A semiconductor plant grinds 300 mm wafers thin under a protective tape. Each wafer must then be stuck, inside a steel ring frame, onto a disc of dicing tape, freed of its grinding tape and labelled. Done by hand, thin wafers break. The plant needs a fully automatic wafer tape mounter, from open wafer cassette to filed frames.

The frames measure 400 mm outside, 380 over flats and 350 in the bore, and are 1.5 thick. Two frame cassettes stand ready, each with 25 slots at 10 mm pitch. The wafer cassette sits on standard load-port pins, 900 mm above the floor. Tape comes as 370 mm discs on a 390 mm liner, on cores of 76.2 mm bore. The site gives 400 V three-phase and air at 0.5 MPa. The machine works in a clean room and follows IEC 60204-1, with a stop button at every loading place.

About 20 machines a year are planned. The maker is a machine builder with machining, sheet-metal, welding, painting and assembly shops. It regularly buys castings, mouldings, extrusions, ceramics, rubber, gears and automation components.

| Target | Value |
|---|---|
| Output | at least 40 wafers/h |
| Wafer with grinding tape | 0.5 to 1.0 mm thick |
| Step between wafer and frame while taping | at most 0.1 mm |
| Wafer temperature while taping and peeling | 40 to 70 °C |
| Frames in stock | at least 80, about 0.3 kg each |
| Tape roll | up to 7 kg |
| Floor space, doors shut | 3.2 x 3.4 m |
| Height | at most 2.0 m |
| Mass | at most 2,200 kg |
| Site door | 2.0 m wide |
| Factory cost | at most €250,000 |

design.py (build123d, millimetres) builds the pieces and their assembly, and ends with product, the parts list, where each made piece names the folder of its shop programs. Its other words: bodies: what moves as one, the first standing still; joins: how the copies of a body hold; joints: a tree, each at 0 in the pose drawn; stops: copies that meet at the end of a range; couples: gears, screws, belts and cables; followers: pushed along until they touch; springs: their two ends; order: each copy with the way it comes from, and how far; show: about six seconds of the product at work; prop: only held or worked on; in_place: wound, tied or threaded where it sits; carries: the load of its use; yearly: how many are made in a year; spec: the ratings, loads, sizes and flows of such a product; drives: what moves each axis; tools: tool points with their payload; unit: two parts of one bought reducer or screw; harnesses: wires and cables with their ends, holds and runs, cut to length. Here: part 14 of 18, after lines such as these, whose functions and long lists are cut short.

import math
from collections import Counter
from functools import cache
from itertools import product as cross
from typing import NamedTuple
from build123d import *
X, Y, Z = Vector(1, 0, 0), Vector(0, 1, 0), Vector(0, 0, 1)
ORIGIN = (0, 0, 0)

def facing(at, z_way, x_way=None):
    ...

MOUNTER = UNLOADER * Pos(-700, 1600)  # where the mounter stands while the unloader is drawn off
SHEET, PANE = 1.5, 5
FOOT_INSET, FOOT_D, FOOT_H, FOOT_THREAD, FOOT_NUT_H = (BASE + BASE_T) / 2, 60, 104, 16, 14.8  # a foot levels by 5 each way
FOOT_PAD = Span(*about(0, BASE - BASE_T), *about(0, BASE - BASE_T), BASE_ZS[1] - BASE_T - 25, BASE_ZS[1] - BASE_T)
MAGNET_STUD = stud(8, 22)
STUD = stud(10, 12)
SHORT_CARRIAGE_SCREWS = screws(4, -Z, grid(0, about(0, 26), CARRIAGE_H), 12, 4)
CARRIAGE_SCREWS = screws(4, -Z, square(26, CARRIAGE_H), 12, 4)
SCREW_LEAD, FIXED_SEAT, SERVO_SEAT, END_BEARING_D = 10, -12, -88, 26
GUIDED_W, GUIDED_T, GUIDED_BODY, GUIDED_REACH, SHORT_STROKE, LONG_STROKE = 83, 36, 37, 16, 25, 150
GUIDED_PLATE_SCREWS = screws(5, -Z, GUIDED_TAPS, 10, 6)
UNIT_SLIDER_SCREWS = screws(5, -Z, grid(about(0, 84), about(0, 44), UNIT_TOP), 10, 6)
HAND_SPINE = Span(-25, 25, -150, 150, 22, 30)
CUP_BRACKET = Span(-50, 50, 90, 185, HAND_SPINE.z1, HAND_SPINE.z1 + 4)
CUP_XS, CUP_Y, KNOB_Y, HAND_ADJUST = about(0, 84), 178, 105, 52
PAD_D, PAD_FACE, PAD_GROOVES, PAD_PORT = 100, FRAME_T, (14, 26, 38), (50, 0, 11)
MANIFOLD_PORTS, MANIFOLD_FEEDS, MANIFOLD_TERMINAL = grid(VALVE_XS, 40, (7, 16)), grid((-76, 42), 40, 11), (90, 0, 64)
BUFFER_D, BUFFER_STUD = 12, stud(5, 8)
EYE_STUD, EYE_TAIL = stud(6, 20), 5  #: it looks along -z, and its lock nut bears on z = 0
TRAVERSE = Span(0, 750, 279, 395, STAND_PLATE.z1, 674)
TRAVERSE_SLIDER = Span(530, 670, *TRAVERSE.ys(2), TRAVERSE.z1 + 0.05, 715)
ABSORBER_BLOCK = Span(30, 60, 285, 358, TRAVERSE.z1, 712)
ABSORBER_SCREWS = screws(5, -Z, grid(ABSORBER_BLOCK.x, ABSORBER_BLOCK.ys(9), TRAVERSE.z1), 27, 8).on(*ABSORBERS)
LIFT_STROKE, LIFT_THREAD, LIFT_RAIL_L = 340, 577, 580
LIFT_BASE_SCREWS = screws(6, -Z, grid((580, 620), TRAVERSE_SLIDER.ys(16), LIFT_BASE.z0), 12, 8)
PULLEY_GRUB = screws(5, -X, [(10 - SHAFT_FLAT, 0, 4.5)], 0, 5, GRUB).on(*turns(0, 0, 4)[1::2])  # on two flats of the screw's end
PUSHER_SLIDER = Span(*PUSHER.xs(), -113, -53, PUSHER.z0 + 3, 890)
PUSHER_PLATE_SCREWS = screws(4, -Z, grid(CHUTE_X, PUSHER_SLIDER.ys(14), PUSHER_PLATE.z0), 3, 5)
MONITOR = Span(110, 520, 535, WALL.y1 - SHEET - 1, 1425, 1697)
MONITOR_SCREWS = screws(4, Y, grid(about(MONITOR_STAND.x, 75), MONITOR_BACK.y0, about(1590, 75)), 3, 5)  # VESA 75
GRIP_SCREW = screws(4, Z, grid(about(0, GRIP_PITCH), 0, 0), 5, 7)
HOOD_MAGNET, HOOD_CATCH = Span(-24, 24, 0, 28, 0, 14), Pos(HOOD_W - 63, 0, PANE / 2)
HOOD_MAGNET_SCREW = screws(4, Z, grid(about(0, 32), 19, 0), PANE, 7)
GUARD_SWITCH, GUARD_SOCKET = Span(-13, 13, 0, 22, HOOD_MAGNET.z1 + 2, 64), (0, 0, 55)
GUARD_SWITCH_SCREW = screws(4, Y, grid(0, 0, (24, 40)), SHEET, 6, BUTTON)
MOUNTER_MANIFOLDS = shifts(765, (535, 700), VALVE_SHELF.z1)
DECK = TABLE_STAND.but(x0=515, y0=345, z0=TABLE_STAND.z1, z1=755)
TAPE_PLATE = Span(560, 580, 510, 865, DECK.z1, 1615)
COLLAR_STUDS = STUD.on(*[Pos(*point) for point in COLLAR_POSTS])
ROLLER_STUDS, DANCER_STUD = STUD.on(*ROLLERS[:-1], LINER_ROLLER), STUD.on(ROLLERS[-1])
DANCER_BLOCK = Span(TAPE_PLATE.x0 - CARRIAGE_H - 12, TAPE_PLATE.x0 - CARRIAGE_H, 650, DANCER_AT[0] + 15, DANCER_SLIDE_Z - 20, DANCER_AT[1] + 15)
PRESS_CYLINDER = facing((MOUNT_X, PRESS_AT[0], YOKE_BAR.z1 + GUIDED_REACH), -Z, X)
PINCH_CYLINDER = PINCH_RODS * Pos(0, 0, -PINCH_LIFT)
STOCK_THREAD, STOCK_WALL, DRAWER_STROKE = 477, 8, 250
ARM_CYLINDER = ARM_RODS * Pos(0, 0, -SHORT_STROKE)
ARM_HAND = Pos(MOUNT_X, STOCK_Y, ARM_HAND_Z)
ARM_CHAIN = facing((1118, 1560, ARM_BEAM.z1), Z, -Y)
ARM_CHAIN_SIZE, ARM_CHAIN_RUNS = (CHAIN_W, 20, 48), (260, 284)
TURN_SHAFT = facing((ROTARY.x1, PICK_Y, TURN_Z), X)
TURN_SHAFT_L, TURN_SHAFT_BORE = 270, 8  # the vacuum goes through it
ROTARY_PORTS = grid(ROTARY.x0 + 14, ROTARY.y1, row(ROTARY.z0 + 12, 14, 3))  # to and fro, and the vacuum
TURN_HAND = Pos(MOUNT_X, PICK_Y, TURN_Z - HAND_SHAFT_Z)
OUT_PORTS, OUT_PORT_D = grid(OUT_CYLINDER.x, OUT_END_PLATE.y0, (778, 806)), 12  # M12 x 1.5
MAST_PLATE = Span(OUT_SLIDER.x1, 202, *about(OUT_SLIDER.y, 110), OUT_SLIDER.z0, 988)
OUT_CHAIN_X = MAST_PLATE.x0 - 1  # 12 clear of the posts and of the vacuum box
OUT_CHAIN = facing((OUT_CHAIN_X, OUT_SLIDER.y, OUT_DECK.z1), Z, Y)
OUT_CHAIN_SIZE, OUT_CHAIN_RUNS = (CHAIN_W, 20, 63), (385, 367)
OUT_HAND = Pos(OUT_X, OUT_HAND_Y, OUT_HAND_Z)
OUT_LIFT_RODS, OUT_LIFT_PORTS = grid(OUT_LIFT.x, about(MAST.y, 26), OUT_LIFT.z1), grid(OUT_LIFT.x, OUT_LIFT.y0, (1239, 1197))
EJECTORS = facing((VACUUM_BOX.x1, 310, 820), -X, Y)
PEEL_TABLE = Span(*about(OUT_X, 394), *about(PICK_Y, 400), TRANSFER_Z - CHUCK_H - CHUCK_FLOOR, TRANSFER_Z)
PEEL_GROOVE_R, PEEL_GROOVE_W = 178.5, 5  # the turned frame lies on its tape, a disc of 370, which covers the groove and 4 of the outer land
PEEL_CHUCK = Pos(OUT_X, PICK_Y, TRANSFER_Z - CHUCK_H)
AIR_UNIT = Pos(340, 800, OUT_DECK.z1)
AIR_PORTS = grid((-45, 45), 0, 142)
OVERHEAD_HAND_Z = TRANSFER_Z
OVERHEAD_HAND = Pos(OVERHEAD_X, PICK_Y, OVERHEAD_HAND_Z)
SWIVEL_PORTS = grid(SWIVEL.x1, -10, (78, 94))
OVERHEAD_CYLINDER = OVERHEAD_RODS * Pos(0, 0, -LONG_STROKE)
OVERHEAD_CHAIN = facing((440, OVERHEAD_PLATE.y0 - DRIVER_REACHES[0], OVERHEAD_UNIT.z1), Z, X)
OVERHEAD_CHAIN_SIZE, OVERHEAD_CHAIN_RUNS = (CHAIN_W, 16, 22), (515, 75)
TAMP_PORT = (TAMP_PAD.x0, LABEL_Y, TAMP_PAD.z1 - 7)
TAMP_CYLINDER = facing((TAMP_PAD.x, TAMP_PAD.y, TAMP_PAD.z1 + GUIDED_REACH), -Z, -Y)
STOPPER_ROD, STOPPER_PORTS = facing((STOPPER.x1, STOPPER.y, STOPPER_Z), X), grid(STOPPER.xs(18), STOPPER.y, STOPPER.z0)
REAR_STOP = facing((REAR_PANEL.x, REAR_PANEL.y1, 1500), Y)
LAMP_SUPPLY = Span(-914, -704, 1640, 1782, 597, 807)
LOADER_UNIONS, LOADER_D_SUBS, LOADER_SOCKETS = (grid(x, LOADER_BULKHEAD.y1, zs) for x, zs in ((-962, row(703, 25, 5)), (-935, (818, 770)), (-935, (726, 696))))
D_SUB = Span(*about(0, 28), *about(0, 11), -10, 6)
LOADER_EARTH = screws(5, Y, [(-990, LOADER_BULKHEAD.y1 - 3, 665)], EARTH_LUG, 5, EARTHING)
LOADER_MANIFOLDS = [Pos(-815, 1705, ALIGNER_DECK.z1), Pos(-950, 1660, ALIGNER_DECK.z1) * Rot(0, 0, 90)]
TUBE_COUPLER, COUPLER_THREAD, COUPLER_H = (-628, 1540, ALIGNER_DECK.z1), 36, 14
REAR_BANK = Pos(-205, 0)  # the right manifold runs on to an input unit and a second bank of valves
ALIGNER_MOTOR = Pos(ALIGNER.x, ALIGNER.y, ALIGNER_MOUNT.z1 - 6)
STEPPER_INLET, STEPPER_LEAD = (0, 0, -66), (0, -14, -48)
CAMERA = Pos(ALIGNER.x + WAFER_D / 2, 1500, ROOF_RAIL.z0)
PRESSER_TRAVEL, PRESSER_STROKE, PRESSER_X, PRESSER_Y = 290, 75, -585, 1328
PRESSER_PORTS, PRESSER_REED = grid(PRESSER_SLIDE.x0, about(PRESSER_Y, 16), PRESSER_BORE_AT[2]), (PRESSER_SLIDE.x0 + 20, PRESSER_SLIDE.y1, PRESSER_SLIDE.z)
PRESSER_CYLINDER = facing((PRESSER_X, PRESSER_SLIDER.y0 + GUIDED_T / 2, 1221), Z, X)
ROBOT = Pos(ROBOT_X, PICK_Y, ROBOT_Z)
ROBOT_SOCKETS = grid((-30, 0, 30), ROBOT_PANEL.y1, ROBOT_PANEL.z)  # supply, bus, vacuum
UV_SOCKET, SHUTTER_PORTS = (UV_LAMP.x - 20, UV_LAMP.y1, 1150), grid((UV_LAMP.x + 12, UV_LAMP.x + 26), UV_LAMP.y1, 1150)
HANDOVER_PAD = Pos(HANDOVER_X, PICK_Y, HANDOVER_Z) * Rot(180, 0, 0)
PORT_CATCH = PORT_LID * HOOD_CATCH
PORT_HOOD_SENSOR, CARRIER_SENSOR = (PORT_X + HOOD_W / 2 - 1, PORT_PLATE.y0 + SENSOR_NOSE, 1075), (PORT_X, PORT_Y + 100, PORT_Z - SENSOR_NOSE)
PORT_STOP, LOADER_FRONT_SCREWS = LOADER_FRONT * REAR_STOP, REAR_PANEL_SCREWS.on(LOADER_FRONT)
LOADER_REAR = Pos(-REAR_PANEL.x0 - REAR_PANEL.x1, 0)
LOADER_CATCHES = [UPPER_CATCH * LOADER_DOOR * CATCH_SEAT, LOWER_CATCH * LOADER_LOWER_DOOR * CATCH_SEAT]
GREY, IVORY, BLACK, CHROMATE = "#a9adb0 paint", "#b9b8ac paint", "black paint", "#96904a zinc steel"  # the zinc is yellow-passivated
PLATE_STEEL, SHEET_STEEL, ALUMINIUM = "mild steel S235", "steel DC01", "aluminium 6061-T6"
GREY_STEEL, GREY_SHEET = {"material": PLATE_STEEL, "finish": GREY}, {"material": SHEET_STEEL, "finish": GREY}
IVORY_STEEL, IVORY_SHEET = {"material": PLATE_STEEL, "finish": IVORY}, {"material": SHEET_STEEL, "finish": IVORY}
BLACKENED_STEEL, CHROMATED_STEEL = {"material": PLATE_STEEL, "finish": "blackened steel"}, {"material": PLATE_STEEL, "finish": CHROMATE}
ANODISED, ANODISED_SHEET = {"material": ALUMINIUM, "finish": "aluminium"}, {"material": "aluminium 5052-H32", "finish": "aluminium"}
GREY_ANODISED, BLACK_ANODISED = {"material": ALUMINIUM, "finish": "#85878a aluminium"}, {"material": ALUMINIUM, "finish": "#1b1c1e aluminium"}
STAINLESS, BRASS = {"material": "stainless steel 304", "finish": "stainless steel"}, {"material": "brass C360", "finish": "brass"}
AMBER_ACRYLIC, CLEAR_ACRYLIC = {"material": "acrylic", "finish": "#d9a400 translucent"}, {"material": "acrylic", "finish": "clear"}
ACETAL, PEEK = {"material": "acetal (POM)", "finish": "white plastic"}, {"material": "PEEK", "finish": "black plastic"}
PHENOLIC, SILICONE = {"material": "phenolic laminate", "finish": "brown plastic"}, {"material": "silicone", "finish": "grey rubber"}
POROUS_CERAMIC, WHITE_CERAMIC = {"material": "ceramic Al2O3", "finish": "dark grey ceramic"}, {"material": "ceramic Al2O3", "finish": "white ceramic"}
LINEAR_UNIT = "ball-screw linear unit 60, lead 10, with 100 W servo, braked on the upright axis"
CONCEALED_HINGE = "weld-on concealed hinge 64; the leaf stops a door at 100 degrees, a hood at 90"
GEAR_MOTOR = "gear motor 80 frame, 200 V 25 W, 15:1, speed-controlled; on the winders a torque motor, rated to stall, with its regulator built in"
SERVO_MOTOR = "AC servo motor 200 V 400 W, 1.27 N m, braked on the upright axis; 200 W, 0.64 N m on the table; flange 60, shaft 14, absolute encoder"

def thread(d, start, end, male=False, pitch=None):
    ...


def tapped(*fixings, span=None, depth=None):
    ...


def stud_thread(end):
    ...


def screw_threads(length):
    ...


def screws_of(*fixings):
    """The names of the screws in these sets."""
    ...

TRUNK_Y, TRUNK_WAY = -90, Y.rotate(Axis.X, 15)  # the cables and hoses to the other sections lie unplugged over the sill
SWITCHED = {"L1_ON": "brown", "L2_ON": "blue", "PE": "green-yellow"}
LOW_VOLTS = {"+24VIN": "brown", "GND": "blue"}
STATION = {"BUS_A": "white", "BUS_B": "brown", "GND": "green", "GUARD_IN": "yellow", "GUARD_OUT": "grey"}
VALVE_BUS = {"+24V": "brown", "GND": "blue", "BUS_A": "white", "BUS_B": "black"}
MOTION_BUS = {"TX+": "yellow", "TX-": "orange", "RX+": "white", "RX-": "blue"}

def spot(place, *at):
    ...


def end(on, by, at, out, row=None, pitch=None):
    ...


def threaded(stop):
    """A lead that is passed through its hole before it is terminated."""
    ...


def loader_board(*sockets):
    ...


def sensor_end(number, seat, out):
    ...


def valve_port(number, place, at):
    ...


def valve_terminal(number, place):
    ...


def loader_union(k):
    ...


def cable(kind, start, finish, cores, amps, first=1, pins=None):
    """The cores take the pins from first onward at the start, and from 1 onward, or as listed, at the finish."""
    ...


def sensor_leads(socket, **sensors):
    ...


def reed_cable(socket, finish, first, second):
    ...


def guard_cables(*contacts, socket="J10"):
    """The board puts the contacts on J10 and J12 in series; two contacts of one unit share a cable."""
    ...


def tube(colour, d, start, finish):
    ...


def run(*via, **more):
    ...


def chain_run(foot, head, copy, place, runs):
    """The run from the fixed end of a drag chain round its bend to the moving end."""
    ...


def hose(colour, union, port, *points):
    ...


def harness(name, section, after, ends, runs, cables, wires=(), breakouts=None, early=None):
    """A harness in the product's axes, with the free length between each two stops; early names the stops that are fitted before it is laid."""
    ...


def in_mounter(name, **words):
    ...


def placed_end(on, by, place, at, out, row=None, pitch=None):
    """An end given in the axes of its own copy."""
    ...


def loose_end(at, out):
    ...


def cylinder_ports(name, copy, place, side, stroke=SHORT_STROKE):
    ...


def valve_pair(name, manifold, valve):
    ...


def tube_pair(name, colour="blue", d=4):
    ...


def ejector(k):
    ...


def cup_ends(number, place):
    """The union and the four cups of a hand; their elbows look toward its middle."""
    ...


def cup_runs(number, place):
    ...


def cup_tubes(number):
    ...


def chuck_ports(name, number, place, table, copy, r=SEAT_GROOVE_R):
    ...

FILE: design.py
def mounter_tubes():
    hands = {1: ARM_HAND, 3: OUT_HAND, 4: OVERHEAD_HAND}
    movers = ["outfeed lift", "turn", "press", "overhead lift", "tamp", "pinch", "arm lift"]
    suckers = ["hand 1", "turn vacuum", "hand 3", "hand 4", "pad", "label", "peel chuck", "peel seat"]
    feed = lambda k, port: valve_port(k + 2, MOUNTER_MANIFOLDS[k], MANIFOLD_FEEDS[port])
    return [
        in_mounter(
            "Hand tubes",
            early={"cup 11": "Suction cup-11", "cup 12": "Suction cup-12", "arm lift A": "Arm cylinder-1", "label": "Label pad-1", "peel chuck": "Chuck body-2"},
            ends={
                **{key: stop for k, name in enumerate(movers, 1) for key, stop in valve_pair(name, 1, k).items()},
                **{f"{name} ejector": ejector(k) for k, name in enumerate(suckers)},
                **{key: stop for hand in hands.items() for key, stop in cup_ends(*hand).items()},
                **cylinder_ports("press", "Short cylinder-1", PRESS_CYLINDER, -1), **cylinder_ports("arm lift", "Arm cylinder-1", ARM_CYLINDER, -1),
                **{f"outfeed lift {k}": end("Lift slide-1", "fitting", at, -Y) for k, at in zip("AB", OUT_LIFT_PORTS)},
                **{f"stopper {k}": end("Stopper cylinder-1", "fitting", at, -Z) for k, at in zip("AB", STOPPER_PORTS)}, **valve_pair("stopper", 0, 2),
                **cylinder_ports("overhead lift", "Long cylinder-1", OVERHEAD_CYLINDER, 1, LONG_STROKE),
                **cylinder_ports("tamp", "Short cylinder-3", TAMP_CYLINDER, -1, SHORT_STROKE),
                **cylinder_ports("pinch", "Short cylinder-4", PINCH_CYLINDER, -1), **valve_pair("swivel", 0, 1),
                **{f"swivel {k}": placed_end("Swivel unit-1", "fitting", OVERHEAD_HAND, port, X) for k, port in zip("AB", SWIVEL_PORTS)},
                **{f"turn {k}": end("Rotary actuator-1", "fitting", port, Y) for k, port in zip(("A", "B", "vacuum"), ROTARY_PORTS)},
                "pad": placed_end("Wafer pad-2", "fitting", OVERHEAD_HAND, PAD_PORT, X), "label": end("Label pad-1", "fitting", TAMP_PORT, -X),
                **chuck_ports("peel", 2, PEEL_CHUCK, PEEL_TABLE, "Peel table-1", PEEL_GROOVE_R),
            },
            runs=[
                *[run(f"{name} valve {k}", "valves") for name in movers[:-1] for k in "AB"],
                *[run(f"arm lift valve {k}", (775, 815, z), "valves") for k, z in zip("AB", (530, 540))],
                *[run(f"{name} ejector", "ejectors") for name in suckers],
                run("ejectors", (475, 575, 590), "lane 1", "lane 2", (475, 990, 625), (505, 940, 765), "post", (530, 912, 1015), (530, 871, 1052), (535, 846, 1110), "pillar 1", "pillar 2", (522, 866, 1510), (462, 935, 1555), "beam", (380, 950, 1635), "overhead foot", cover="ties"),
                run("valves", (700, 850, 545), (590, 760, 560), (520, 620, 585), (470, 625, 575), "lane 1", cover="ties"),
                run("lane 2", (455, 985, 640), (345, 890, 950), "peel seat"),
                run("lane 2", (440, 1010, 585), (330, 975, 590), (240, 1030, 585), "peel vacuum", (262, 1235, 585), (315, 1215, 612), (320, 1135, 626), (323, 1072, 700), "peel chuck"),
                run("lane 2", (470, 1040, 610), (500, 1110, 755), "rotary"),
                *[run("rotary", (538, 1300 + 8 * n, 800), (540, 1345 + 8 * n, 900), (540, 1270 + 8 * n, 990 + 12 * n), f"turn {k}") for n, k in enumerate(("A", "B", "vacuum"))],
                *[run("post", (520, 900, 1030), (520, 800, 1080), (570, 782, 1086 + side * 2.5), (680, 786, 1086 + side * 6), f"press {k}") for k, side in zip("AB", (-1, 1))],
                *[run("post", (520, 900, 1030), (520, 800, 1080), (518, 700, 1100), (535, 655, 1110 + side * 2.5), (570, 650, 1110 + side * 2.5), (690, 655, 1120 + side * 14), f"pinch {k}") for k, side in zip("AB", (-1, 1))],
                chain_run("overhead foot", "overhead head", "Overhead chain-1", OVERHEAD_CHAIN, OVERHEAD_CHAIN_RUNS),
                run("overhead head", (785, 1000, 1670), (728, 1024, 1656), (705, 1052, 1636), "overhead plate", cover="ties"),
                run("overhead plate", (688, 1062, 1556), (688, 1068, 1524), "overhead lift A"),
                run("overhead head", (780, 997, 1679), (700, 1020, 1684), (688, 1056, 1685), "overhead lift B"),
                run("overhead plate", (698, 1085, 1550), (685, 1120, 1495), (630, 1135, 1420), (660, 1120, 1335), "neck"),
                run("neck", (815, 1092, 1290), (832, 1045, 1272), "hand 4"),
                run("neck", (830, 1080, 1270), "pad"),
                *[run("neck", (835, 1100, OVERHEAD_HAND_Z + z - 4), (858, 1078, OVERHEAD_HAND_Z + z), f"swivel {k}") for k, (_, _, z) in zip("AB", SWIVEL_PORTS)],
                *[run(f"swivel valve {k}", (690, 630, z), (600, 640, z + 15), (520, 620, 585), (470, 625, 575), "lane 1") for k, z in zip("AB", (545, 552))],
                run("beam", (391, 793, 1611), "printer 1", "printer 2"),
                run("printer 1", (432, 622, 1490), (420, 600, 1416), "tamp B"),
                run("printer 2", (425, 605, 1380), "tamp A"),
                run("printer 2", (445, 630, 1345), (385, 620, 1345), (362, 535, 1340), "label"),
                run("lane 2", (520, 1030, 580), (960, 1040, 545), "arm tube rail", (1040, 1310, 600), "arm tubes", "arm column", (1170, 1590, 905), "arm foot"),
                chain_run("arm foot", "arm head", "Arm chain-1", ARM_CHAIN, ARM_CHAIN_RUNS),
                run("arm head", (1120, 1660, 1018), (1106, 1672, 1055), (1095, 1620, 1068), "arm cylinder"),
                run("arm cylinder", (1085, 1485, 1040), "arm lift A"),
                run("arm cylinder", (1100, 1480, 1065), "arm lift B"),
                run("arm cylinder", (1092, 1518, 1082), (1060, 1510, 1086), (1022, 1518, 1080), (1002, 1524, 1044), "arm shaft", (905, 1510, 1025), "hand 1"),
                *[run(f"stopper valve {k}", (700, 630, z), (600, 640, z + 15), (520, 620, 585), (470, 625, 575), "lane 1") for k, z in zip("AB", (545, 552))],
                run("lane 1", (432, 725, 590), (345, 660, 600), (230, 640, 572), "stopper deck", (90, 647, 620), "stopper plate"),
                *[run("stopper plate", f"stopper {k}") for k in "AB"],
                run("lane 1", (430, 735, 580), (340, 690, 590), (230, 640, 575), "outfeed foot"),
                chain_run("outfeed foot", "outfeed head", "Outfeed chain-1", OUT_CHAIN, OUT_CHAIN_RUNS),
                run("outfeed head", (OUT_CHAIN_X, 680, 712), (MAST_PLATE.x, 658, 770), "mast edge 1", "mast edge 2", (165, 660, 1015), (104, 668, 1045), "mast"),
                run("mast", (90, 655, 1160), (84, 632, 1212), "outfeed lift A"),
                run("mast", (88, 666, 1148), (82, 644, 1178), "outfeed lift B"),
                run("mast", (96, 670, 1160), (102, 655, 1205), (98, 625, 1266), "boom 1", "boom 2", (365, 365, 1270), "hand 3"),
                *[cup_run for hand in hands.items() for cup_run in cup_runs(*hand)],
            ],
            cables=[
                *[each for name in (*movers, "swivel", "stopper") for each in tube_pair(name, "black" if name in ("press", "pinch", "overhead lift", "swivel") else "blue")],
                *[tube("black" if name in ("hand 4", "pad") else "blue", 4, f"{name} ejector", name) for name in suckers],
                *[each for number in hands for each in cup_tubes(number)],
            ],
        ),
        in_mounter(
            "Turnover hand",
            ends={"shaft": placed_end("Turnover shaft-1", "fitting", TURN_SHAFT, (0, 0, TURN_SHAFT_L), Z), "pad": placed_end("Wafer pad-1", "fitting", TURN_HAND, PAD_PORT, X), **cup_ends(2, TURN_HAND)},
            runs=[run("shaft", (878, 1056, 1012), "hand 2"), run("shaft", (880, 1070, 995), "pad"), *cup_runs(2, TURN_HAND)],
            cables=[tube("blue", 4, "shaft", "hand 2"), tube("blue", 4, "shaft", "pad"), *cup_tubes(2)],
        ),
        in_mounter(
            "Outfeed tubes",
            ends={**valve_pair("outfeed", 0, 0), **{f"outfeed {k}": placed_end(f"Throttle elbow-{n + 1}", "fitting", facing(OUT_PORTS[n], -Y, X), (28, 0, 14), X) for n, k in enumerate("AB")}},
            runs=[run("outfeed valve A", (625, 630, 540), "outfeed tubes", (534, 90, 562), (480, -50, 610), (350, -185, 745), "outfeed A"), run("outfeed valve B", (625, 630, 545), "outfeed tubes"), run("outfeed tubes", (542, 90, 566), (490, -52, 622), (355, -190, 772), "outfeed B")],
            cables=tube_pair("outfeed", "yellow", 8),
        ),
        in_mounter(
            "Site air",
            ends={"site": loose_end((30, -60, 1000), -Z), "inlet": placed_end("Air service unit-1", "fitting", AIR_UNIT, AIR_PORTS[0], -X)},
            runs=[run("inlet", (110, 680, 585), "air leg 1", "air leg 2", "notch", (20, 0, 905), "site")],
            cables=[tube("yellow", 8, "site", "inlet")],
        ),
        in_mounter(
            "Air mains",
            ends={
                "outlet": placed_end("Air service unit-1", "fitting", AIR_UNIT, AIR_PORTS[1], X), "feed 1": feed(0, 0), "feed 2": feed(1, 0), "exhaust": feed(0, 1),
                **{f"ejector {name}": placed_end("Ejector bank-1", "fitting", EJECTORS, (76.5, 8, z), X) for name, z in (("feed", 18), ("line", 48))},
                "trunks": loose_end((330, TRUNK_Y, 185), TRUNK_WAY),
            },
            runs=[
                run("outlet", (420, 785, 685), "air", (630, 560, 575), "outrigger", (465, 165, 570), "front rail", (150, 120, 450), (70, 105, 290), (130, 100, 160), "hose floor", (410, 140, 150), (420, 280, 190), (320, 290, 230), (320, 60, 205), "trunks", cover="ties"),
                run("outlet", "feed 2"),
                run("air", (640, 625, 555), "feed 1"),
                run("air", (475, 600, 640), (455, 485, 745), "ejector feed"),
                run("ejector line", (540, 395, 645), "outrigger"),
                run("exhaust", (765, 615, 585), "outrigger"),
            ],
            cables=[
                *[tube("yellow", 8, "outlet", finish) for finish in ("feed 1", "feed 2", "ejector feed")],
                *[tube(colour, 8, start, "trunks") for colour, start in (("yellow", "outlet"), ("blue", "ejector line"), ("black", "exhaust")) for _ in ("unloader", "loader")],
            ],
        ),
    ]

def loader_harnesses():
    in_loader = lambda name, **words: harness(name, MOUNTER, "Door magnet-6", **words)
    vacuum_valves, air_valves = LOADER_MANIFOLDS
    ways = [f"way {k}" for k in range(1, len(MANIFOLD_PORTS) + 1)]
    cups = {"aligner": 0, "fork": 2, "pad": 4}
    socket = lambda name, at, depth, pitch: end(name, "solder", spot(Pos(0, -depth), at), -Y, Z, pitch)
    ballast = lambda x, z, by: end("Lamp supply-1", by, (x, LAMP_SUPPLY.y0, z), -Y)
    return [
        in_loader(
            "Loader tubes",
            early={"shutter 1": "Ultraviolet lamp-1", "shutter 2": "Ultraviolet lamp-1", "aligner": "Aligner motor-1"},
            ends={
                **{name: valve_port(5, air_valves, port) for name, port in zip(ways, MANIFOLD_PORTS)},
                **{f"{name} valve": valve_port(4, vacuum_valves, MANIFOLD_PORTS[k + 1]) for name, k in cups.items()},
                "feed": valve_port(5, air_valves, MANIFOLD_FEEDS[0]), "air in": loader_union(0),
                "coupler": end("Tube coupler-1", "fitting", spot(Pos(0, 0, COUPLER_H), TUBE_COUPLER), Z),
                **{f"shutter {k}": end("Ultraviolet lamp-1", "fitting", port, Y) for k, port in enumerate(SHUTTER_PORTS, 1)},
                "aligner": end("Aligner motor-1", "fitting", spot(ALIGNER_MOTOR, STEPPER_INLET), -Z), "fork": end("Robot body-1", "fitting", spot(ROBOT, ROBOT_SOCKETS[2]), Y),
                "pad": end("Wafer pad-3", "fitting", spot(HANDOVER_PAD, PAD_PORT), X),
            },
            runs=[
                *[run(name, spot(air_valves, x + 22, 84 - 0.15 * x, z + 4), "deck 1") for name, (x, _, z) in zip(["feed", *ways], [MANIFOLD_FEEDS[0], *MANIFOLD_PORTS])],
                run("deck 1", (-1015, 1803, 955), "mount", "left mount", (-655, 1790, 958), "deck 2", cover="ties"),
                run("air in", (-960, 1828, 680), (-935, 1818, 580), (-850, 1835, 480), (-730, 1858, 475), (-660, 1855, 550), "left leg", (-640, 1818, 840), (-630, 1808, 931),
                    (-652, 1822, 985), (-705, 1826, 972), "left mount"),
                *[run(f"{name} valve", spot(vacuum_valves, MANIFOLD_PORTS[k][0] + 18, 78, 30), "left mount") for name, k in cups.items()],
                run("deck 2", (-624, 1650, 985), (-627, 1605, 1045), (-628, 1552, 1030), "coupler", cover="ties"),
                run("deck 2", (-660, 1620, 950), (-735, 1550, 950), (-788, 1514, 975), (-797, 1510, 1020), "aligner"),
                run("deck 2", (-600, 1620, 948), (-592, 1540, 946), "deck edge", cover="ties"),
                run("deck edge", (-618, 1375, 915), (-660, 1380, 790), "inner leg", (-695, 1350, 540), (-725, 1260, 484), "fork"),
                run("deck edge", (-570, 1350, 925), (-440, 1300, 900), (-350, 1280, 935), "hood"),
                *[run("hood", (x, 1295, 1085), (x, 1305, 1130), (x, 1270, 1150), f"shutter {k}") for k, (x, _, _) in enumerate(SHUTTER_PORTS, 1)],
                run("hood", (-270, 1272, 1130), (-170, 1270, 1212), (-135, 1235, 1222), "hood top", (-132, 1100, 1220), "pad"),
            ],
            cables=[
                tube("yellow", 8, "air in", "feed"),
                *[tube("black", 6, name, finish) for name, finish in zip(ways, ["shutter 1", "shutter 2", *["coupler"] * 14])],
                *[tube("black", 4, f"{name} valve", name) for name in cups],
            ],
        ),
        in_loader(
            "Presser tubes",
            early={"presser valves": "@loader frame", "presser deck 2": "@loader frame", "presser beam": "Presser slide-1"},
            ends={
                **{f"{name} valve {k}": valve_port(5, air_valves * REAR_BANK, port) for (name, k), port in zip(cross(("slide", "lift"), "AB"), MANIFOLD_PORTS[8:])},
                **{f"slide {k}": end("Presser slide-1", "fitting", port, -X) for k, port in zip("AB", PRESSER_PORTS)},
                **cylinder_ports("lift", "Presser cylinder-1", PRESSER_CYLINDER, 1, PRESSER_STROKE),
            },
            runs=[
                *[run(f"{name} valve {k}", "presser valves") for name, k in cross(("slide", "lift"), "AB")],
                *[run("presser valves", (-1046, 1364, 975), (-1046, 1368, 1050), (-1025, y + 8, 1090), f"slide {k}") for k, (_, y, _) in zip("AB", PRESSER_PORTS)],
                run("presser valves", (-1025, 1353, 940), "presser deck 1", "presser deck 2", (-735, 1360, 985), "presser beam", (-830, 1364, 1032), (-872, 1366, 1077), (-830, 1364, 1122), "presser lug"),
                run("presser lug", (-540, 1358, 1120), (-515, 1342, 1119), "lift B"),
                run("presser lug", (-540, 1358, 1130), (-495, 1342, 1170), "lift A"),
            ],
            cables=tube_pair("slide", "black") + tube_pair("lift", "black"),
        ),
        in_loader(
            "Presser reeds",
            ends={"inputs": valve_terminal(5, air_valves * REAR_BANK), "reeds": end("Presser slide-1", "lead", PRESSER_REED, Y)},
            runs=[run("inputs", (-975, 1588, 1006), (-1015, 1555, 1000), (-1012, 1450, 1010), (-965, 1395, 1075), "reeds")],
            cables=[reed_cable("inputs", "reeds", "PRESSER_IN", "PRESSER_OUT")],
        ),
        in_loader("Loader exhaust", **hose("black", loader_union(4), valve_port(5, air_valves, MANIFOLD_FEEDS[1]),
                                           (-965, 1815, 808), (-975, 1778, 860), (-980, 1780, 931), (-985, 1775, 995), (-1022, 1740, 1005), (-1022, 1706, 965))),
        in_loader("Loader vacuum", **hose("blue", loader_union(3), valve_port(4, vacuum_valves, MANIFOLD_FEEDS[0]),
                                          (-960, 1800, 785), (-966, 1765, 850), (-968, 1778, 931), (-945, 1788, 972), (-905, 1785, 958))),
        in_loader(
            "Loader mains",
            ends={
                "mains": socket("Supply socket-1", LOADER_SOCKETS[0], 12, 3.5), "ballast": ballast(-880, 700, "M12 power"),
                "robot": end("Robot body-1", "M12 power", spot(ROBOT, ROBOT_SOCKETS[0]), Y),
                "earth": end(screws_of(LOADER_EARTH)[0], "ring M5", tuple(LOADER_EARTH.seats[0].position), Z, -Y),
            },
            runs=[
                run("mains", (-950, 1848, 718), (-982, 1860, 708), "earth"),
                run("mains", (-942, 1815, 715), (-985, 1745, 600), "lamp shelf 1", "lamp shelf 2", (-940, 1360, 510), (-815, 1290, 484), "robot"),
                run("lamp shelf 1", (-980, 1550, 570), (-925, 1515, 665), (-885, 1550, 698), "ballast"),
            ],
            cables=[cable("0.75 cable", "mains", "robot", SWITCHED, 2), cable("0.75 cable", "mains", "ballast", SWITCHED, 1.3)],
            wires=[["PE", "mains.4", "earth.1", "1.5 mm2 green-yellow"]],
        ),
        in_loader(
            "Lamp",
            ends={"ballast": ballast(-740, 770, "M12 power"), "lamp": end("Ultraviolet lamp-1", "M12 power", UV_SOCKET, Y)},
            runs=[run("ballast", (-715, 1525, 778), (-660, 1475, 788), "lamp leg", (-580, 1335, 815), (-420, 1275, 880), "hood cable", (-384, 1320, 1075), (-381, 1335, 1130), "lamp")],
            cables=[cable("0.75 cable", "ballast", "lamp", {"LAMP_1": "brown", "LAMP_2": "blue", "PE": "green-yellow"}, 2)],
        ),
        in_loader(
            "Loader signals",
            early={"deck link": "@loader frame"},
            ends={
                **loader_board("J1", "J2", "J3"), "24 V": socket("Supply socket-2", LOADER_SOCKETS[1], 12, 3.5), "signals": socket("Signal socket-1", LOADER_D_SUBS[0], -D_SUB.z0, 2.7),
                "air valves": valve_terminal(5, air_valves), "vacuum valves": valve_terminal(4, vacuum_valves), "robot": end("Robot body-1", "M12 4", spot(ROBOT, ROBOT_SOCKETS[1]), Y),
            },
            runs=[
                run("24 V", (-930, 1820, 675), (-935, 1750, 570), "board"),
                run("signals", (-925, 1815, 800), (-928, 1770, 690), (-938, 1725, 565), "board", cover="sleeve"),
                run("air valves", (-955, 1790, 1008), (-972, 1792, 970), (-974, 1768, 925), (-965, 1745, 760), (-948, 1720, 570), "board"),
                run("air valves", (-930, 1792, 1024), (-897, 1765, 1024), (-893, 1695, 990), (-865, 1650, 950), "deck link", (-700, 1650, 950), (-668, 1685, 995), "vacuum valves"),
                *[run("board", (-930, 1585, 545), (x - 45, 1566, 578), (x - 12, 1560, 580), ref) for ref, x in (("J1", -850), ("J2", -834), ("J3", -816))],
                run("board", "shelf edge 1", (-900, 1370, 520), (-785, 1300, 490), "robot"),
            ],
            cables=[
                cable("0.34 cable", "24 V", "J1", LOW_VOLTS, 1.8),
                cable("0.25 screened cable", "signals", "J2", STATION, 0.05),
                cable("0.14 screened cable", "signals", "robot", MOTION_BUS, 0.02, 6, (1, 3, 2, 4)),
                cable("0.25 screened cable", "J3", "air valves", VALVE_BUS, 0.7),
                cable("0.25 screened cable", "air valves", "vacuum valves", VALVE_BUS, 0.3),
            ],
        ),
        in_loader(
            "Loader guards",
            ends={
                **loader_board("J10"), "stop": end("Stop button-3", "screw", spot(LOADER_REAR * REAR_STOP, 0, 0, -40), -Y, X, 8),
                **{f"door {k - 5}": threaded(end(f"Door magnet-{k}", "lead", spot(place, 0, 0, -MAGNET_STUD.length), -Y)) for k, place in enumerate(LOADER_CATCHES, 6)},
            },
            runs=[
                run("J10", (-815, 1555, 630), (-920, 1505, 740), (-1000, 1470, 758), "guard leg"),
                run("guard leg", (-1020, 1320, 815), (-1055, 1245, 980), (-1115, 1222, 1130), "guard riser 1", "guard riser 2", cover="conduit 12"),
                run("guard riser 2", (-1125, 1290, 1665), (-1100, 1470, 1678), (-1050, 1535, 1700), "guard rail 1", "guard rail 2"),
                run("guard rail 2", (-590, 1590, 1718), (-538, 1780, 1720), "door 1"),
                run("guard rail 2", (-560, 1590, 1712), (-430, 1800, 1690), "door post 1", "door post 2", "door post 3", "door post 4", (-440, 1850, 190), (-505, 1835, 150), "door 2"),
                run("door post 1", (-405, 1850, 1535), (-330, 1810, 1505), (-230, 1812, 1500), "stop"),
            ],
            cables=guard_cables("stop", "door 1", "door 2"),
        ),
        in_loader(
            "Camera",
            ends={"socket": socket("Signal socket-2", LOADER_D_SUBS[1], -D_SUB.z0, 2.7), "camera": end("Edge camera-1", "push-pull", spot(CAMERA, -20, 0, -185), -X)},
            runs=[
                run("socket", (-942, 1790, 765), (-990, 1600, 790), "camera leg"),
                run("camera leg", (-1012, 1330, 855), (-1040, 1255, 995), (-1097, 1224, 1140), "camera riser 1", "camera riser 2", cover="conduit 12"),
                run("camera riser 2", (-1090, 1290, 1645), (-1020, 1460, 1680), "camera rail", (-815, 1500, 1650), (-765, 1500, 1545), "camera"),
            ],
            cables=[cable("0.14 screened cable", "socket", "camera", {"+24V_CAMERA": "brown", "0V_CAMERA": "blue", "VIDEO": "white", "VIDEO_RETURN": "black"}, 0.2)],
        ),
        in_loader(
            "Cassette port",
            ends={
                **loader_board("J5", "J6", "J12"), "shut": sensor_end(7, PORT_HOOD_SENSOR, Y), "carrier": sensor_end(8, CARRIER_SENSOR, -Z),
                "guard": end("Guard switch-3", "M8 4", spot(PORT_CATCH, GUARD_SOCKET), Y), "stop": end("Stop button-5", "screw", spot(PORT_STOP, 0, 0, -40), Y, X, 5),
            },
            runs=[
                run("shut", (-698, 808, 1050), (-705, 775, 920), (-785, 758, 790), "port 1"),
                run("guard", (-1050, 800, 1326), (-1015, 770, 1329), "port head 1", "port head 2", (-680, 756, 1305), "port edge"),
                run("stop", (-580, 835, 1385), (-645, 785, 1300), "port edge"),
                run("port edge", (-660, 758, 1000), (-690, 760, 880), (-790, 766, 785), "port 1"),
                run("shelf edge 2", (-900, 1502, 555), (-880, 1502, 595), (-858, 1484, 580), "J12"),
                run("carrier", (-915, 650, 828), (-914, 747, 820), (-880, 778, 800), "port 1"),
                run("port 1", "port 2", (-850, 800, 180), "loader floor 1", "loader floor 2", (-925, 1350, 220), (-910, 1385, 470), "shelf edge 2"),
                run("shelf edge 2", (-900, 1500, 555), (-880, 1518, 585), "J6"),
                run("shelf edge 2", (-885, 1500, 560), (-820, 1512, 600), (-765, 1520, 585), "J5"),
            ],
            cables=[*sensor_leads("J5", GUARD_A="shut"), *sensor_leads("J6", GUARD_B="carrier"), *guard_cables("guard", "stop", "stop", socket="J12")],
        ),
        in_loader(
            "Aligner motor",
            ends={**loader_board("J11"), "motor": end("Aligner motor-1", "lead", spot(ALIGNER_MOTOR, STEPPER_LEAD), -Z)},
            runs=[run("motor", (-797, 1499, 1020), (-797, 1500, 931), (-785, 1535, 740), "J11")],
            cables=[cable("0.25 cable", "J11", "motor", {"COIL_1B": "green", "COIL_1A": "black", "COIL_2A": "red", "COIL_2B": "blue"}, 1)],
        ),
        in_loader(
            "Lamp enable",
            ends={**loader_board("J9"), "ballast": ballast(-740, 640, "M12 4")},
            runs=[run("J9", (-765, 1490, 600), (-745, 1545, 638), "ballast")],
            cables=[cable("0.25 cable", "J9", "ballast", {"+24V": "brown", "OUTPUT": "white"}, 0.02)],
        ),
    ]


product = {
    "name": "wafer tape mounter",
    "yearly": 20,
    "pieces": {
        "Foot pad": {"folder": "foot_pad", **GREY_STEEL, "threads": thread(FOOT_THREAD, (0, 0, FOOT_PAD.z0), (0, 0, FOOT_PAD.z1))},
        "Levelling foot": {"bought": "levelling foot M16 x 90 with lock nut, steel base 60, 800 kg", "material": "steel", "finish": "blackened steel", "grams": 410, "threads": thread(FOOT_THREAD, (0, 0, FOOT_PAD.z0), (0, 0, FOOT_H), male=True)},
        "Roof spacer": {"folder": "roof_spacer", **BLACK_ANODISED},
        "Hinge leaf": {"bought": CONCEALED_HINGE, "material": "stainless steel", "finish": "stainless steel", "grams": 70},
        "Hood hinge leaf": {"bought": CONCEALED_HINGE, "material": "stainless steel", "finish": "stainless steel", "grams": 70},
        "Hinge eye": {"bought": CONCEALED_HINGE, "material": "stainless steel", "finish": "stainless steel", "grams": 15},
        "Door pull": {"bought": "snap-in pocket pull 26 x 96", "material": "ABS", "finish": "black plastic", "grams": 20},
        "Door catch": {"bought": "magnet catch with reed interlock contact, 24 V, 30 N", "material": "PA6", "finish": "light grey plastic", "grams": 25},
        "Door magnet": {"bought": "round magnet catch with reed interlock contact, stud M8, 24 V, 30 N", "material": "brass", "finish": "nickel", "grams": 40, "threads": stud_thread(MAGNET_STUD)},
        "Rail carriage": {"bought": "profile rail and carriage 15, standard, 11.4 kN", "material": "bearing steel", "finish": "ground steel", "grams": 180, "threads": tapped(CARRIAGE_SCREWS)},
        "Short carriage": {"bought": "profile rail and carriage 15, short, 5.4 kN", "material": "bearing steel", "finish": "ground steel", "grams": 110, "threads": tapped(SHORT_CARRIAGE_SCREWS)},
        "Ball nut": {"bought": "ball screw and nut 16 x 10, 10.8 kN", "material": "bearing steel", "finish": "grey steel", "grams": 241, "threads": thread(16, (0, 0, -10), (0, 0, 47), pitch=SCREW_LEAD)},
        "Fixed support": {"bought": "fixed screw support FK12, flange 54, pilot 36", "material": "steel C45", "finish": "blackened steel", "grams": 130},
        "Fixed support rings": {"bought": "fixed screw support FK12, flange 54, pilot 36", "material": "bearing steel", "finish": "ground steel", "grams": 25},
        "Screw lock nut": {"bought": "bearing lock nut M12 x 1", "material": "steel", "finish": "blackened steel", "grams": 12, "threads": thread(12, (0, 0, -39), (0, 0, -31), pitch=1)},
        "End bearing outer": {"bought": "BEARING 6000"},
        "End bearing inner": {"bought": "BEARING 6000"},
        "Coupling": {"bought": "slit clamp coupling 26 x 28, bores 10 and 14", "material": "aluminium", "finish": "aluminium", "grams": 32},
        "Servo housing": {"folder": "servo_housing", **ANODISED},
        "Short cylinder": {"bought": "guided air cylinder 20 x 25", "material": "aluminium", "finish": "aluminium", "grams": 420},
        "Short cylinder rods": {"bought": "guided air cylinder 20 x 25", "material": "steel", "finish": "chrome", "grams": 270, "threads": tapped(GUIDED_PLATE_SCREWS, depth=10)},
        "Unit slider": {"bought": LINEAR_UNIT, "material": "aluminium", "finish": "aluminium", "grams": 350, "threads": tapped(UNIT_SLIDER_SCREWS)},
        "Spindle housing": {"folder": "spindle_housing", **BLACK_ANODISED},
        "Spindle bearing outer": {"bought": "BEARING 6004"},
        "Spindle bearing inner": {"bought": "BEARING 6004"},
        "Roller bearing outer": {"bought": "BEARING 6803"},
        "Roller bearing inner": {"bought": "BEARING 6803"},
        "Gear motor": {"bought": GEAR_MOTOR, "material": "aluminium and steel", "finish": "#1c2229 paint", "grams": 2300},
        "Gear motor shaft": {"bought": GEAR_MOTOR, "material": "steel C45", "finish": "steel", "grams": 31},
        "Torque motor": {"bought": GEAR_MOTOR, "material": "aluminium and steel", "finish": "#1c2229 paint", "grams": 2300},
        "Hand spine": {"folder": "hand_spine", **ANODISED, "threads": thread(5, (0, -KNOB_Y, HAND_SPINE.z0), (0, -KNOB_Y, HAND_SPINE.z1)) + thread(5, (0, KNOB_Y, HAND_SPINE.z0), (0, KNOB_Y, HAND_SPINE.z1))},
        "Cup bracket": {"folder": "cup_bracket", **ANODISED},
        "Hand knob": {"bought": "knurled thumb screw M5 x 11, head 26", "material": "stainless steel", "finish": "stainless steel", "grams": 35, "threads": thread(5, ORIGIN, (0, 0, -11), male=True)},
        "Suction cup": {"bought": "vacuum cup 13 with vacuum-saving valve, on a spring holder M8 x 0.75, travel 5", "material": "brass and rubber", "finish": "nickel", "grams": 16, "threads": thread(8, (0, 0, CUP_BRACKET.z0), (0, 0, 46), male=True, pitch=0.75)},
        "Wafer pad": {"folder": "wafer_pad", **PEEK},
        "Pad lip": {"bought": "vacuum lip ring for a groove 84 x 96, 4.5 high, free bore 82, conductive silicone", "material": "silicone", "finish": "black rubber", "grams": 4},
        "Chuck insulator": {"folder": "chuck_insulator", **PHENOLIC},
        "Chuck heater": {"bought": "mica heating plate 250, 200 V 400 W with thermocouple and thermal fuse", "material": "mica", "finish": "grey", "grams": 220},
        "Chuck body": {"folder": "chuck_body", **ANODISED},
        "Chuck disc": {"folder": "chuck_disc", **POROUS_CERAMIC},
        "Valve manifold": {"bought": "manifold of 8 solenoid valves, 5/2 or 5/3 with pressure centre, 24 V, with serial unit", "material": "PBT and aluminium", "finish": "#dcd8c8 plastic", "grams": 950},
        "Long valve manifold": {"bought": "manifold of 16 solenoid valves, 5/2, and 4 spare stations, 24 V, with serial unit and input unit", "material": "PBT and aluminium", "finish": "#dcd8c8 plastic", "grams": 2050},
        "Servo drive": {"bought": "servo drive 0.1 kW, 200 V, 40 x 168 x 135", "material": "PC and aluminium", "finish": "dark grey plastic", "grams": 800},
        "Power supply": {"bought": "enclosed power supply 200 V to 24 V, 100 W", "material": "aluminium", "finish": "aluminium", "grams": 480},
        "Bulkhead union": {"bought": "bulkhead push-in union 8, M14 x 1", "material": "brass", "finish": "nickel", "grams": 28, "threads": thread(14, ORIGIN, (0, 0, -16), male=True, pitch=1)},
        "Bulkhead socket": {"bought": "circular panel socket, 16 poles, M28 x 1", "material": "zinc", "finish": "#55604f paint", "grams": 60, "threads": thread(28, ORIGIN, (0, 0, -14), male=True, pitch=1)},
        "Stop button": {"bought": "emergency stop switch, bush M22, mushroom 40, twist release, 2 NC", "material": "PA6", "finish": "red plastic", "grams": 60, "threads": thread(22, ORIGIN, (0, 0, -14), male=True, pitch=1)},
        "Stop button nut": {"bought": "ring nut M22 x 1", "material": "PA6", "finish": "black plastic", "grams": 4, "threads": thread(22, (0, 0, -SHEET), (0, 0, -SHEET - 6), pitch=1)},
        "Chain driver": {"folder": "chain_driver", **STAINLESS},
        "Chain end": {"bought": "snap-on end bracket for drag chains 36 wide", "material": "pa6 glass filled", "finish": "black plastic", "grams": 15},
        "Wide chain end": {"bought": "snap-on end bracket for drag chains 50 wide", "material": "pa6 glass filled", "finish": "black plastic", "grams": 22},
        "Unloader base side": {"folder": "unloader_base_side", **GREY_STEEL},
        "Unloader base end": {"folder": "unloader_base_end", **GREY_STEEL},
        "Unloader floor": {"folder": "unloader_floor", **CHROMATED_STEEL},
        "Stand leg": {"folder": "stand_leg", **GREY_STEEL},
        "Stand long rail": {"folder": "stand_long_rail", **GREY_STEEL},
        "Stand short rail": {"folder": "stand_short_rail", **GREY_STEEL},
        "Stand pad": {"folder": "stand_pad", **GREY_STEEL},
        "Stand plate": {"folder": "stand_plate", **ANODISED},
        "Traverse cylinder": {"bought": "rodless air cylinder 40 x 450 with linear guide, side supports, throttles and two reed switches", "material": "aluminium", "finish": "aluminium", "grams": 7600, "threads": tapped(ABSORBER_SCREWS, span=TRAVERSE)},
        "Traverse slider": {"bought": "rodless air cylinder 40 x 450 with linear guide, side supports, throttles and two reed switches", "material": "aluminium", "finish": "aluminium", "grams": 1400, "threads": tapped(LIFT_BASE_SCREWS, span=TRAVERSE_SLIDER)},
        "Absorber block": {"folder": "absorber_block", **ANODISED},
        "Shock absorber": {"bought": "shock absorber M20 x 1.5, stroke 15, spring return, with its lock nut and stop collar", "material": "steel", "finish": "grey steel", "grams": 150, "threads": thread(20, (0, 0, -42), (0, 0, ABSORBER_BLOCK.size[0]), male=True, pitch=1.5)},
        "Absorber rod": {"bought": "shock absorber M20 x 1.5, stroke 15, spring return, with its lock nut and stop collar", "material": "steel", "finish": "bright steel", "grams": 9},
        "Traverse chain": {"bought": "drag chain 17 x 40 inside, R 38, travel 450", "material": "pa6 glass filled", "finish": "black plastic", "grams": 230},
        "Column foot": {"folder": "column_foot", **ANODISED},
        "Ball screw": {"bought": "ball screw and nut 16 x 10, 10.8 kN", "material": "bearing steel", "finish": "bright steel", "grams": 870, "threads": screw_threads(LIFT_THREAD)},
        "Nut block": {"folder": "nut_block", **ANODISED},
        "Screw pulley": {"bought": "timing pulley round-tooth 5 mm, 20 teeth, bore 10, tapped for two set screws M5", "material": "aluminium", "finish": "aluminium", "grams": 30, "threads": tapped(PULLEY_GRUB, depth=PULLEY_GRUB.length)},
        "Column front": {"folder": "column_front", **ANODISED},
        "Column back": {"folder": "column_back", **ANODISED},
        "Column side": {"folder": "column_side", **ANODISED},
        "Lift base": {"folder": "lift_base", **ANODISED},
        "Column cap": {"folder": "column_cap", **ANODISED},
        "Lift rail": {"bought": "profile rail and carriage 15, standard, 11.4 kN", "material": "bearing steel", "finish": "ground steel", "grams": 840},
        "Lift sensor": {"bought": "slotted photo microsensor 24 V PNP on its bracket, with lead", "material": "PBT and steel", "finish": "light grey plastic", "grams": 15},
        "Stop buffer": {"bought": "stop bolt M5 with urethane head 12 x 8.5", "material": "steel", "finish": "black rubber", "grams": 5, "threads": stud_thread(BUFFER_STUD)},
        "Lift link": {"folder": "lift_link", **ANODISED},
        "Rear arm": {"folder": "rear_arm", **ANODISED},
        "Lift arm": {"folder": "lift_arm", **ANODISED},
        "Motor cheek": {"folder": "motor_cheek", **ANODISED},
        "Motor deck": {"folder": "motor_deck", **ANODISED},
        "Lift motor": {"bought": "AC servo motor 200 V 100 W with brake, flange 40, shaft 8, 0.32 N m, absolute encoder", "material": "aluminium and steel", "finish": "#2a2e36 paint", "grams": 650},
        "Lift motor shaft": {"bought": "AC servo motor 200 V 100 W with brake, flange 40, shaft 8, 0.32 N m, absolute encoder", "material": "steel C45", "finish": "steel", "grams": 18},
        "Motor pulley": {"bought": "timing pulley round-tooth 5 mm, 20 teeth, clamp hub bore 8", "material": "aluminium", "finish": "aluminium", "grams": 42},
        "Lift belt": {"bought": "timing belt round-tooth 5 mm, 9 wide, endless, 450 long, 90 teeth", "material": "rubber", "finish": "black rubber", "grams": 16},
        "Traverse flag": {"folder": "traverse_flag", **STAINLESS},
        "Lift chain": {"bought": "drag chain 10 x 26 inside, R 25, travel 350", "material": "pa6 glass filled", "finish": "black plastic", "grams": 150},
        "Chain tab": {"folder": "chain_tab", **CHROMATED_STEEL},
        "Chute plate": {"folder": "chute_plate", **ANODISED},
        "Chute post": {"folder": "chute_post", **GREY_ANODISED},
        "Chute rail": {"folder": "chute_rail", **GREY_ANODISED},
        "Chute roller": {"bought": "miniature cam follower 10 x 6, stud M3", "material": "stainless steel", "finish": "stainless steel", "grams": 4, "threads": thread(3, ORIGIN, (0, 0, -7), male=True)},
        "Corner post": {"folder": "corner_post", **GREY_STEEL},
        "Cabinet sill": {"folder": "cabinet_sill", **GREY_STEEL},
        "Shelf rail": {"folder": "shelf_rail", **GREY_STEEL},
        "Cabinet head rail": {"folder": "cabinet_head_rail", **GREY_STEEL},
        "Cabinet side rail": {"folder": "cabinet_side_rail", **GREY_STEEL},
        "Rail tab": {"folder": "rail_tab", **GREY_STEEL},
        "Post shoe": {"folder": "post_shoe", **GREY_STEEL},
        "Catch tab": {"folder": "catch_tab", **GREY_STEEL},
        "Bench leg": {"folder": "bench_leg", **GREY_STEEL},
        "Bench rail": {"folder": "bench_rail", **GREY_STEEL},
        "Bench side rail": {"folder": "bench_side_rail", **GREY_STEEL},
        "Bench top": {"folder": "bench_top", **GREY_STEEL},
        "Stage riser": {"folder": "stage_riser", **GREY_STEEL},
        "Wall batten": {"folder": "wall_batten", **GREY_STEEL},
        "Pusher base": {"folder": "pusher_base", **ANODISED},
        "Pusher cylinder": {"bought": "magnet-coupled rodless air cylinder 15 x 560 on two guide shafts, with two reed switches", "material": "aluminium and steel", "finish": "bright steel", "grams": 1500},
        "Pusher slider": {"bought": "magnet-coupled rodless air cylinder 15 x 560 on two guide shafts, with two reed switches", "material": "aluminium", "finish": "aluminium", "grams": 330, "threads": tapped(PUSHER_PLATE_SCREWS, span=PUSHER_SLIDER, depth=6)},
        "Pusher plate": {"folder": "pusher_plate", **STAINLESS},
        "Pusher finger": {"folder": "pusher_finger", **ACETAL},
        "Bulkhead plate": {"folder": "bulkhead_plate", **CHROMATED_STEEL},
        "Drive panel": {"folder": "drive_panel", **CHROMATED_STEEL},
        "Panel foot": {"folder": "panel_foot", **CHROMATED_STEEL},
        "Panel duct": {"bought": "slotted wiring duct 25 x 60, 580 long", "material": "PVC", "finish": "grey plastic", "grams": 230},
        "Relay plate": {"folder": "relay_plate", **GREY_SHEET},
        "Interface board": {"folder": "interface_board", "material": "FR4", "finish": "green plastic"},
        "Remote terminal": {"bought": "remote input and output terminal, 16 points, 24 V", "material": "PC", "finish": "#d8d2bc plastic", "grams": 180},
        "Shelf": {"folder": "shelf", **ANODISED_SHEET},
        "Monitor stand": {"folder": "monitor_stand", **IVORY_SHEET},
        "Monitor": {"bought": "touch monitor 17 inch, 24 V 30 W", "material": "ABS and glass", "finish": "#20242b plastic", "grams": 4200, "threads": tapped(MONITOR_SCREWS, span=MONITOR)},
        "Vision controller": {"bought": "image processing controller, 200 V 150 W", "material": "steel", "finish": "#b3b0a0 paint", "grams": 7500},
        "Module plate": {"folder": "module_plate", **STAINLESS},
        "Camera amplifier": {"bought": "video distribution amplifier, 24 V 3 W, four BNC sockets", "material": "aluminium", "finish": "#5d6878 paint", "grams": 220},
        "Terminal row": {"bought": "terminal blocks, fuse terminals and two relays on a 35 mm rail, 180 long", "material": "PA6", "finish": "light grey plastic", "grams": 350},
        "Guard post": {"bought": "hexagon standoff M4 x 118, male and female", "material": "brass", "finish": "nickel", "grams": 40, "threads": thread(4, ORIGIN, (0, 0, -4), male=True) + thread(4, (0, 0, 118), (0, 0, 110))},
        "Terminal guard": {"folder": "terminal_guard", **CLEAR_ACRYLIC},
        "Shelf duct": {"bought": "slotted wiring duct 40 x 63, 676 long", "material": "PVC", "finish": "#b4b8c0 plastic", "grams": 380},
        "Cassette stage": {"folder": "cassette_stage", **ANODISED},
        "Stage guide": {"folder": "stage_guide", **ACETAL},
        "Post block": {"folder": "post_block", **GREY_STEEL},
        "Stage stop": {"folder": "stage_stop", **ANODISED},
        "Cassette wall": {"folder": "cassette_wall", **IVORY_SHEET},
        "Hood stile": {"folder": "hood_stile", **STAINLESS},
        "Proximity sensor": {"bought": "inductive sensor M8 x 0.5, 24 V", "material": "brass", "finish": "nickel", "grams": 15, "threads": thread(8, ORIGIN, (0, 0, -2.5), male=True, pitch=0.5)},
        "Photo sensor": {"bought": "diffuse photoelectric sensor M6, 24 V PNP, with lead", "material": "stainless steel", "finish": "stainless steel", "grams": 8, "threads": stud_thread(EYE_STUD)},
        "Hood front": {"folder": "hood_front", **AMBER_ACRYLIC},
        "Hood top": {"folder": "hood_top", **AMBER_ACRYLIC},
        "Hood magnet": {"bought": "coded magnet catch 48 x 28 x 14, two threads M4, 20 N", "material": "aluminium", "finish": "aluminium", "grams": 55, "threads": tapped(HOOD_MAGNET_SCREW, depth=HOOD_MAGNET.z1)},
        "Bow handle": {"bought": "bow handle 100, rod 10, tapped M4", "material": "stainless steel", "finish": "chrome", "grams": 95, "threads": tapped(GRIP_SCREW)},
        "Bench front": {"folder": "bench_front", **IVORY_SHEET},
        "Bench end": {"folder": "bench_end", **IVORY_SHEET},
        "Unloader door": {"folder": "unloader_door", **IVORY_SHEET},
        "Stage skirt": {"folder": "stage_skirt", **IVORY_SHEET},
        "Guard switch": {"bought": "coded magnetic safety switch, 24 V, on at 3 mm, off at 8, M8 socket, two threads M4", "material": "PBT", "finish": "yellow plastic", "grams": 40, "threads": tapped(GUARD_SWITCH_SCREW, depth=13)},
        "Unloader roof": {"folder": "unloader_roof", **IVORY_SHEET},
        "Mounter base side": {"folder": "mounter_base_side", **GREY_STEEL},
        "Mounter bearer": {"folder": "mounter_bearer", **GREY_STEEL},
        "Mounter floor": {"folder": "mounter_floor", "material": "galvanised steel DX51D", "finish": CHROMATE},
        "Table stand leg": {"folder": "table_stand_leg", **GREY_STEEL},
        "Leg shoe": {"folder": "leg_shoe", **GREY_STEEL},
        "Table stand cross rail": {"folder": "table_stand_cross_rail", **GREY_STEEL},
        "Table stand side rail": {"folder": "table_stand_side_rail", **GREY_STEEL},
        "Valve shelf": {"folder": "valve_shelf", **CHROMATED_STEEL},
        "Valve duct": {"bought": "slotted wiring duct 40 x 100, 305 long", "material": "PVC", "finish": "#b4b8c0 plastic", "grams": 240},
        "Outfeed stand leg": {"folder": "outfeed_stand_leg", **GREY_STEEL},
        "Outfeed stand side rail": {"folder": "outfeed_stand_side_rail", **GREY_STEEL},
        "Deck": {"folder": "deck", **GREY_STEEL, "threads": tapped(COLLAR_STUDS, span=DECK)},
        "Side guard post": {"folder": "side_guard_post", **GREY_STEEL},
        "Tape plate": {"folder": "tape_plate", **ANODISED, "threads": tapped(ROLLER_STUDS, span=TAPE_PLATE)},
        "Tape pillar": {"folder": "tape_pillar", **GREY_STEEL},
        "Turnover post": {"folder": "turnover_post", **ANODISED},
        "Beam post": {"folder": "beam_post", **ANODISED},
        "Collar post": {"folder": "collar_post", **ANODISED, "threads": stud_thread(STUD)},
        "Table rail": {"bought": "profile rail and carriage 15, short, 5.4 kN", "material": "bearing steel", "finish": "ground steel", "grams": 1015},
        "Table servo": {"bought": SERVO_MOTOR, "material": "aluminium and steel", "finish": "black paint", "grams": 930},
        "Servo shaft": {"bought": SERVO_MOTOR, "material": "steel C45", "finish": "steel", "grams": 72},
        "Nut wall": {"folder": "nut_wall", **ANODISED},
        "Screw post": {"folder": "screw_post", **ANODISED},
        "Table chain": {"bought": "drag chain 18 x 40 inside, split crossbars, R 48, travel 520", "material": "pa6 glass filled", "finish": "black plastic", "grams": 340},
        "Table saddle": {"folder": "table_saddle", **ANODISED},
        "Mount table": {"folder": "mount_table", **ANODISED},
        "Frame pin": {"bought": "hardened locating pin 3.2 x 10, m6, taper head", "material": "stainless steel", "finish": "stainless steel", "grams": 0.6},
        "Chuck guide": {"folder": "chuck_guide", **STAINLESS},
        "Chuck spring": {"folder": "chuck_spring", "material": "spring steel", "finish": "bright steel"},
        "Roller shaft": {"folder": "roller_shaft", **STAINLESS, "threads": stud_thread(STUD)},
        "Dancer block": {"folder": "dancer_block", **ANODISED, "threads": tapped(DANCER_STUD, span=DANCER_BLOCK)},
        "Guide roller": {"folder": "guide_roller", **ANODISED},
        "Peel plate": {"folder": "peel_plate", **STAINLESS},
        "Press beam": {"folder": "press_beam", **ANODISED},
        "Tape leg": {"folder": "tape_leg", **ANODISED},
        "Yoke bar": {"folder": "yoke_bar", **ANODISED},
        "Press roller core": {"folder": "press_roller_core", **STAINLESS},
        "Press roller sleeve": {"folder": "press_roller_sleeve", **SILICONE},
        "Yoke cheek": {"folder": "yoke_cheek", **ANODISED},
        "Tie bar": {"folder": "tie_bar", **ANODISED},
        "Reel spindle": {"folder": "reel_spindle", **STAINLESS},
        "Core chuck": {"bought": "expanding core chuck for 76.2 cores, side flange, lever clamp hub 28, 8 N m", "material": "aluminium", "finish": "aluminium", "grams": 520},
        "Feed roller sleeve": {"folder": "feed_roller_sleeve", **SILICONE},
        "Tape cheek": {"folder": "tape_cheek", **ANODISED},
        "Roll guard": {"folder": "roll_guard", **GREY_SHEET},
        "Liner roller": {"folder": "liner_roller", "material": ALUMINIUM, "finish": "white paint"},
        "Liner keeper": {"folder": "liner_keeper", **ANODISED},
        "Tie rod": {"folder": "tie_rod", **CHROMATED_STEEL},
        "Fence bracket": {"folder": "fence_bracket", **ANODISED_SHEET},
        "Side guard rail": {"folder": "side_guard_rail", **GREY_STEEL},
        "Stock foot": {"folder": "stock_foot", **GREY_STEEL},
        "Stock column": {"folder": "stock_column", **GREY_STEEL},
        "Stock cap": {"folder": "stock_cap", **GREY_STEEL},
        "Stock tie": {"folder": "stock_tie", **GREY_STEEL},
        "Stock screw": {"bought": "ball screw and nut 16 x 10, 10.8 kN", "material": "bearing steel", "finish": "bright steel", "grams": 730, "threads": screw_threads(STOCK_THREAD)},

        "Stock servo": {"bought": SERVO_MOTOR, "material": "aluminium and steel", "finish": "black paint", "grams": 1490},
        "Stock nut block": {"folder": "stock_nut_block", **ANODISED},
        "Stock back plate": {"folder": "stock_back_plate", **ANODISED},
        "Stock gusset": {"folder": "stock_gusset", **ANODISED},
        "Stock shelf": {"folder": "stock_shelf", **ANODISED},
        "Fibre amplifier": {"bought": "bank of three fibre sensor amplifiers, 24 V", "material": "PC", "finish": "#1d222b plastic", "grams": 110},
        "Index block": {"folder": "index_block", **ANODISED},
        "Drawer riser": {"folder": "drawer_riser", **ANODISED},
        "Drawer plate": {"folder": "drawer_plate", **GREY_ANODISED},
        "Drawer rail": {"bought": "profile rail and carriage 15, standard, 11.4 kN", "material": "bearing steel", "finish": "ground steel", "grams": 495},
        "Drawer bar": {"folder": "drawer_bar", **STAINLESS},
        "Drawer front": {"folder": "drawer_front", **GREY_ANODISED},
        "Index plunger": {"bought": "index plunger M12 x 1.5, pin 6, with knob", "material": "stainless steel", "finish": "stainless steel", "grams": 35, "threads": thread(12, ORIGIN, (0, 0, -10), male=True, pitch=1.5)},
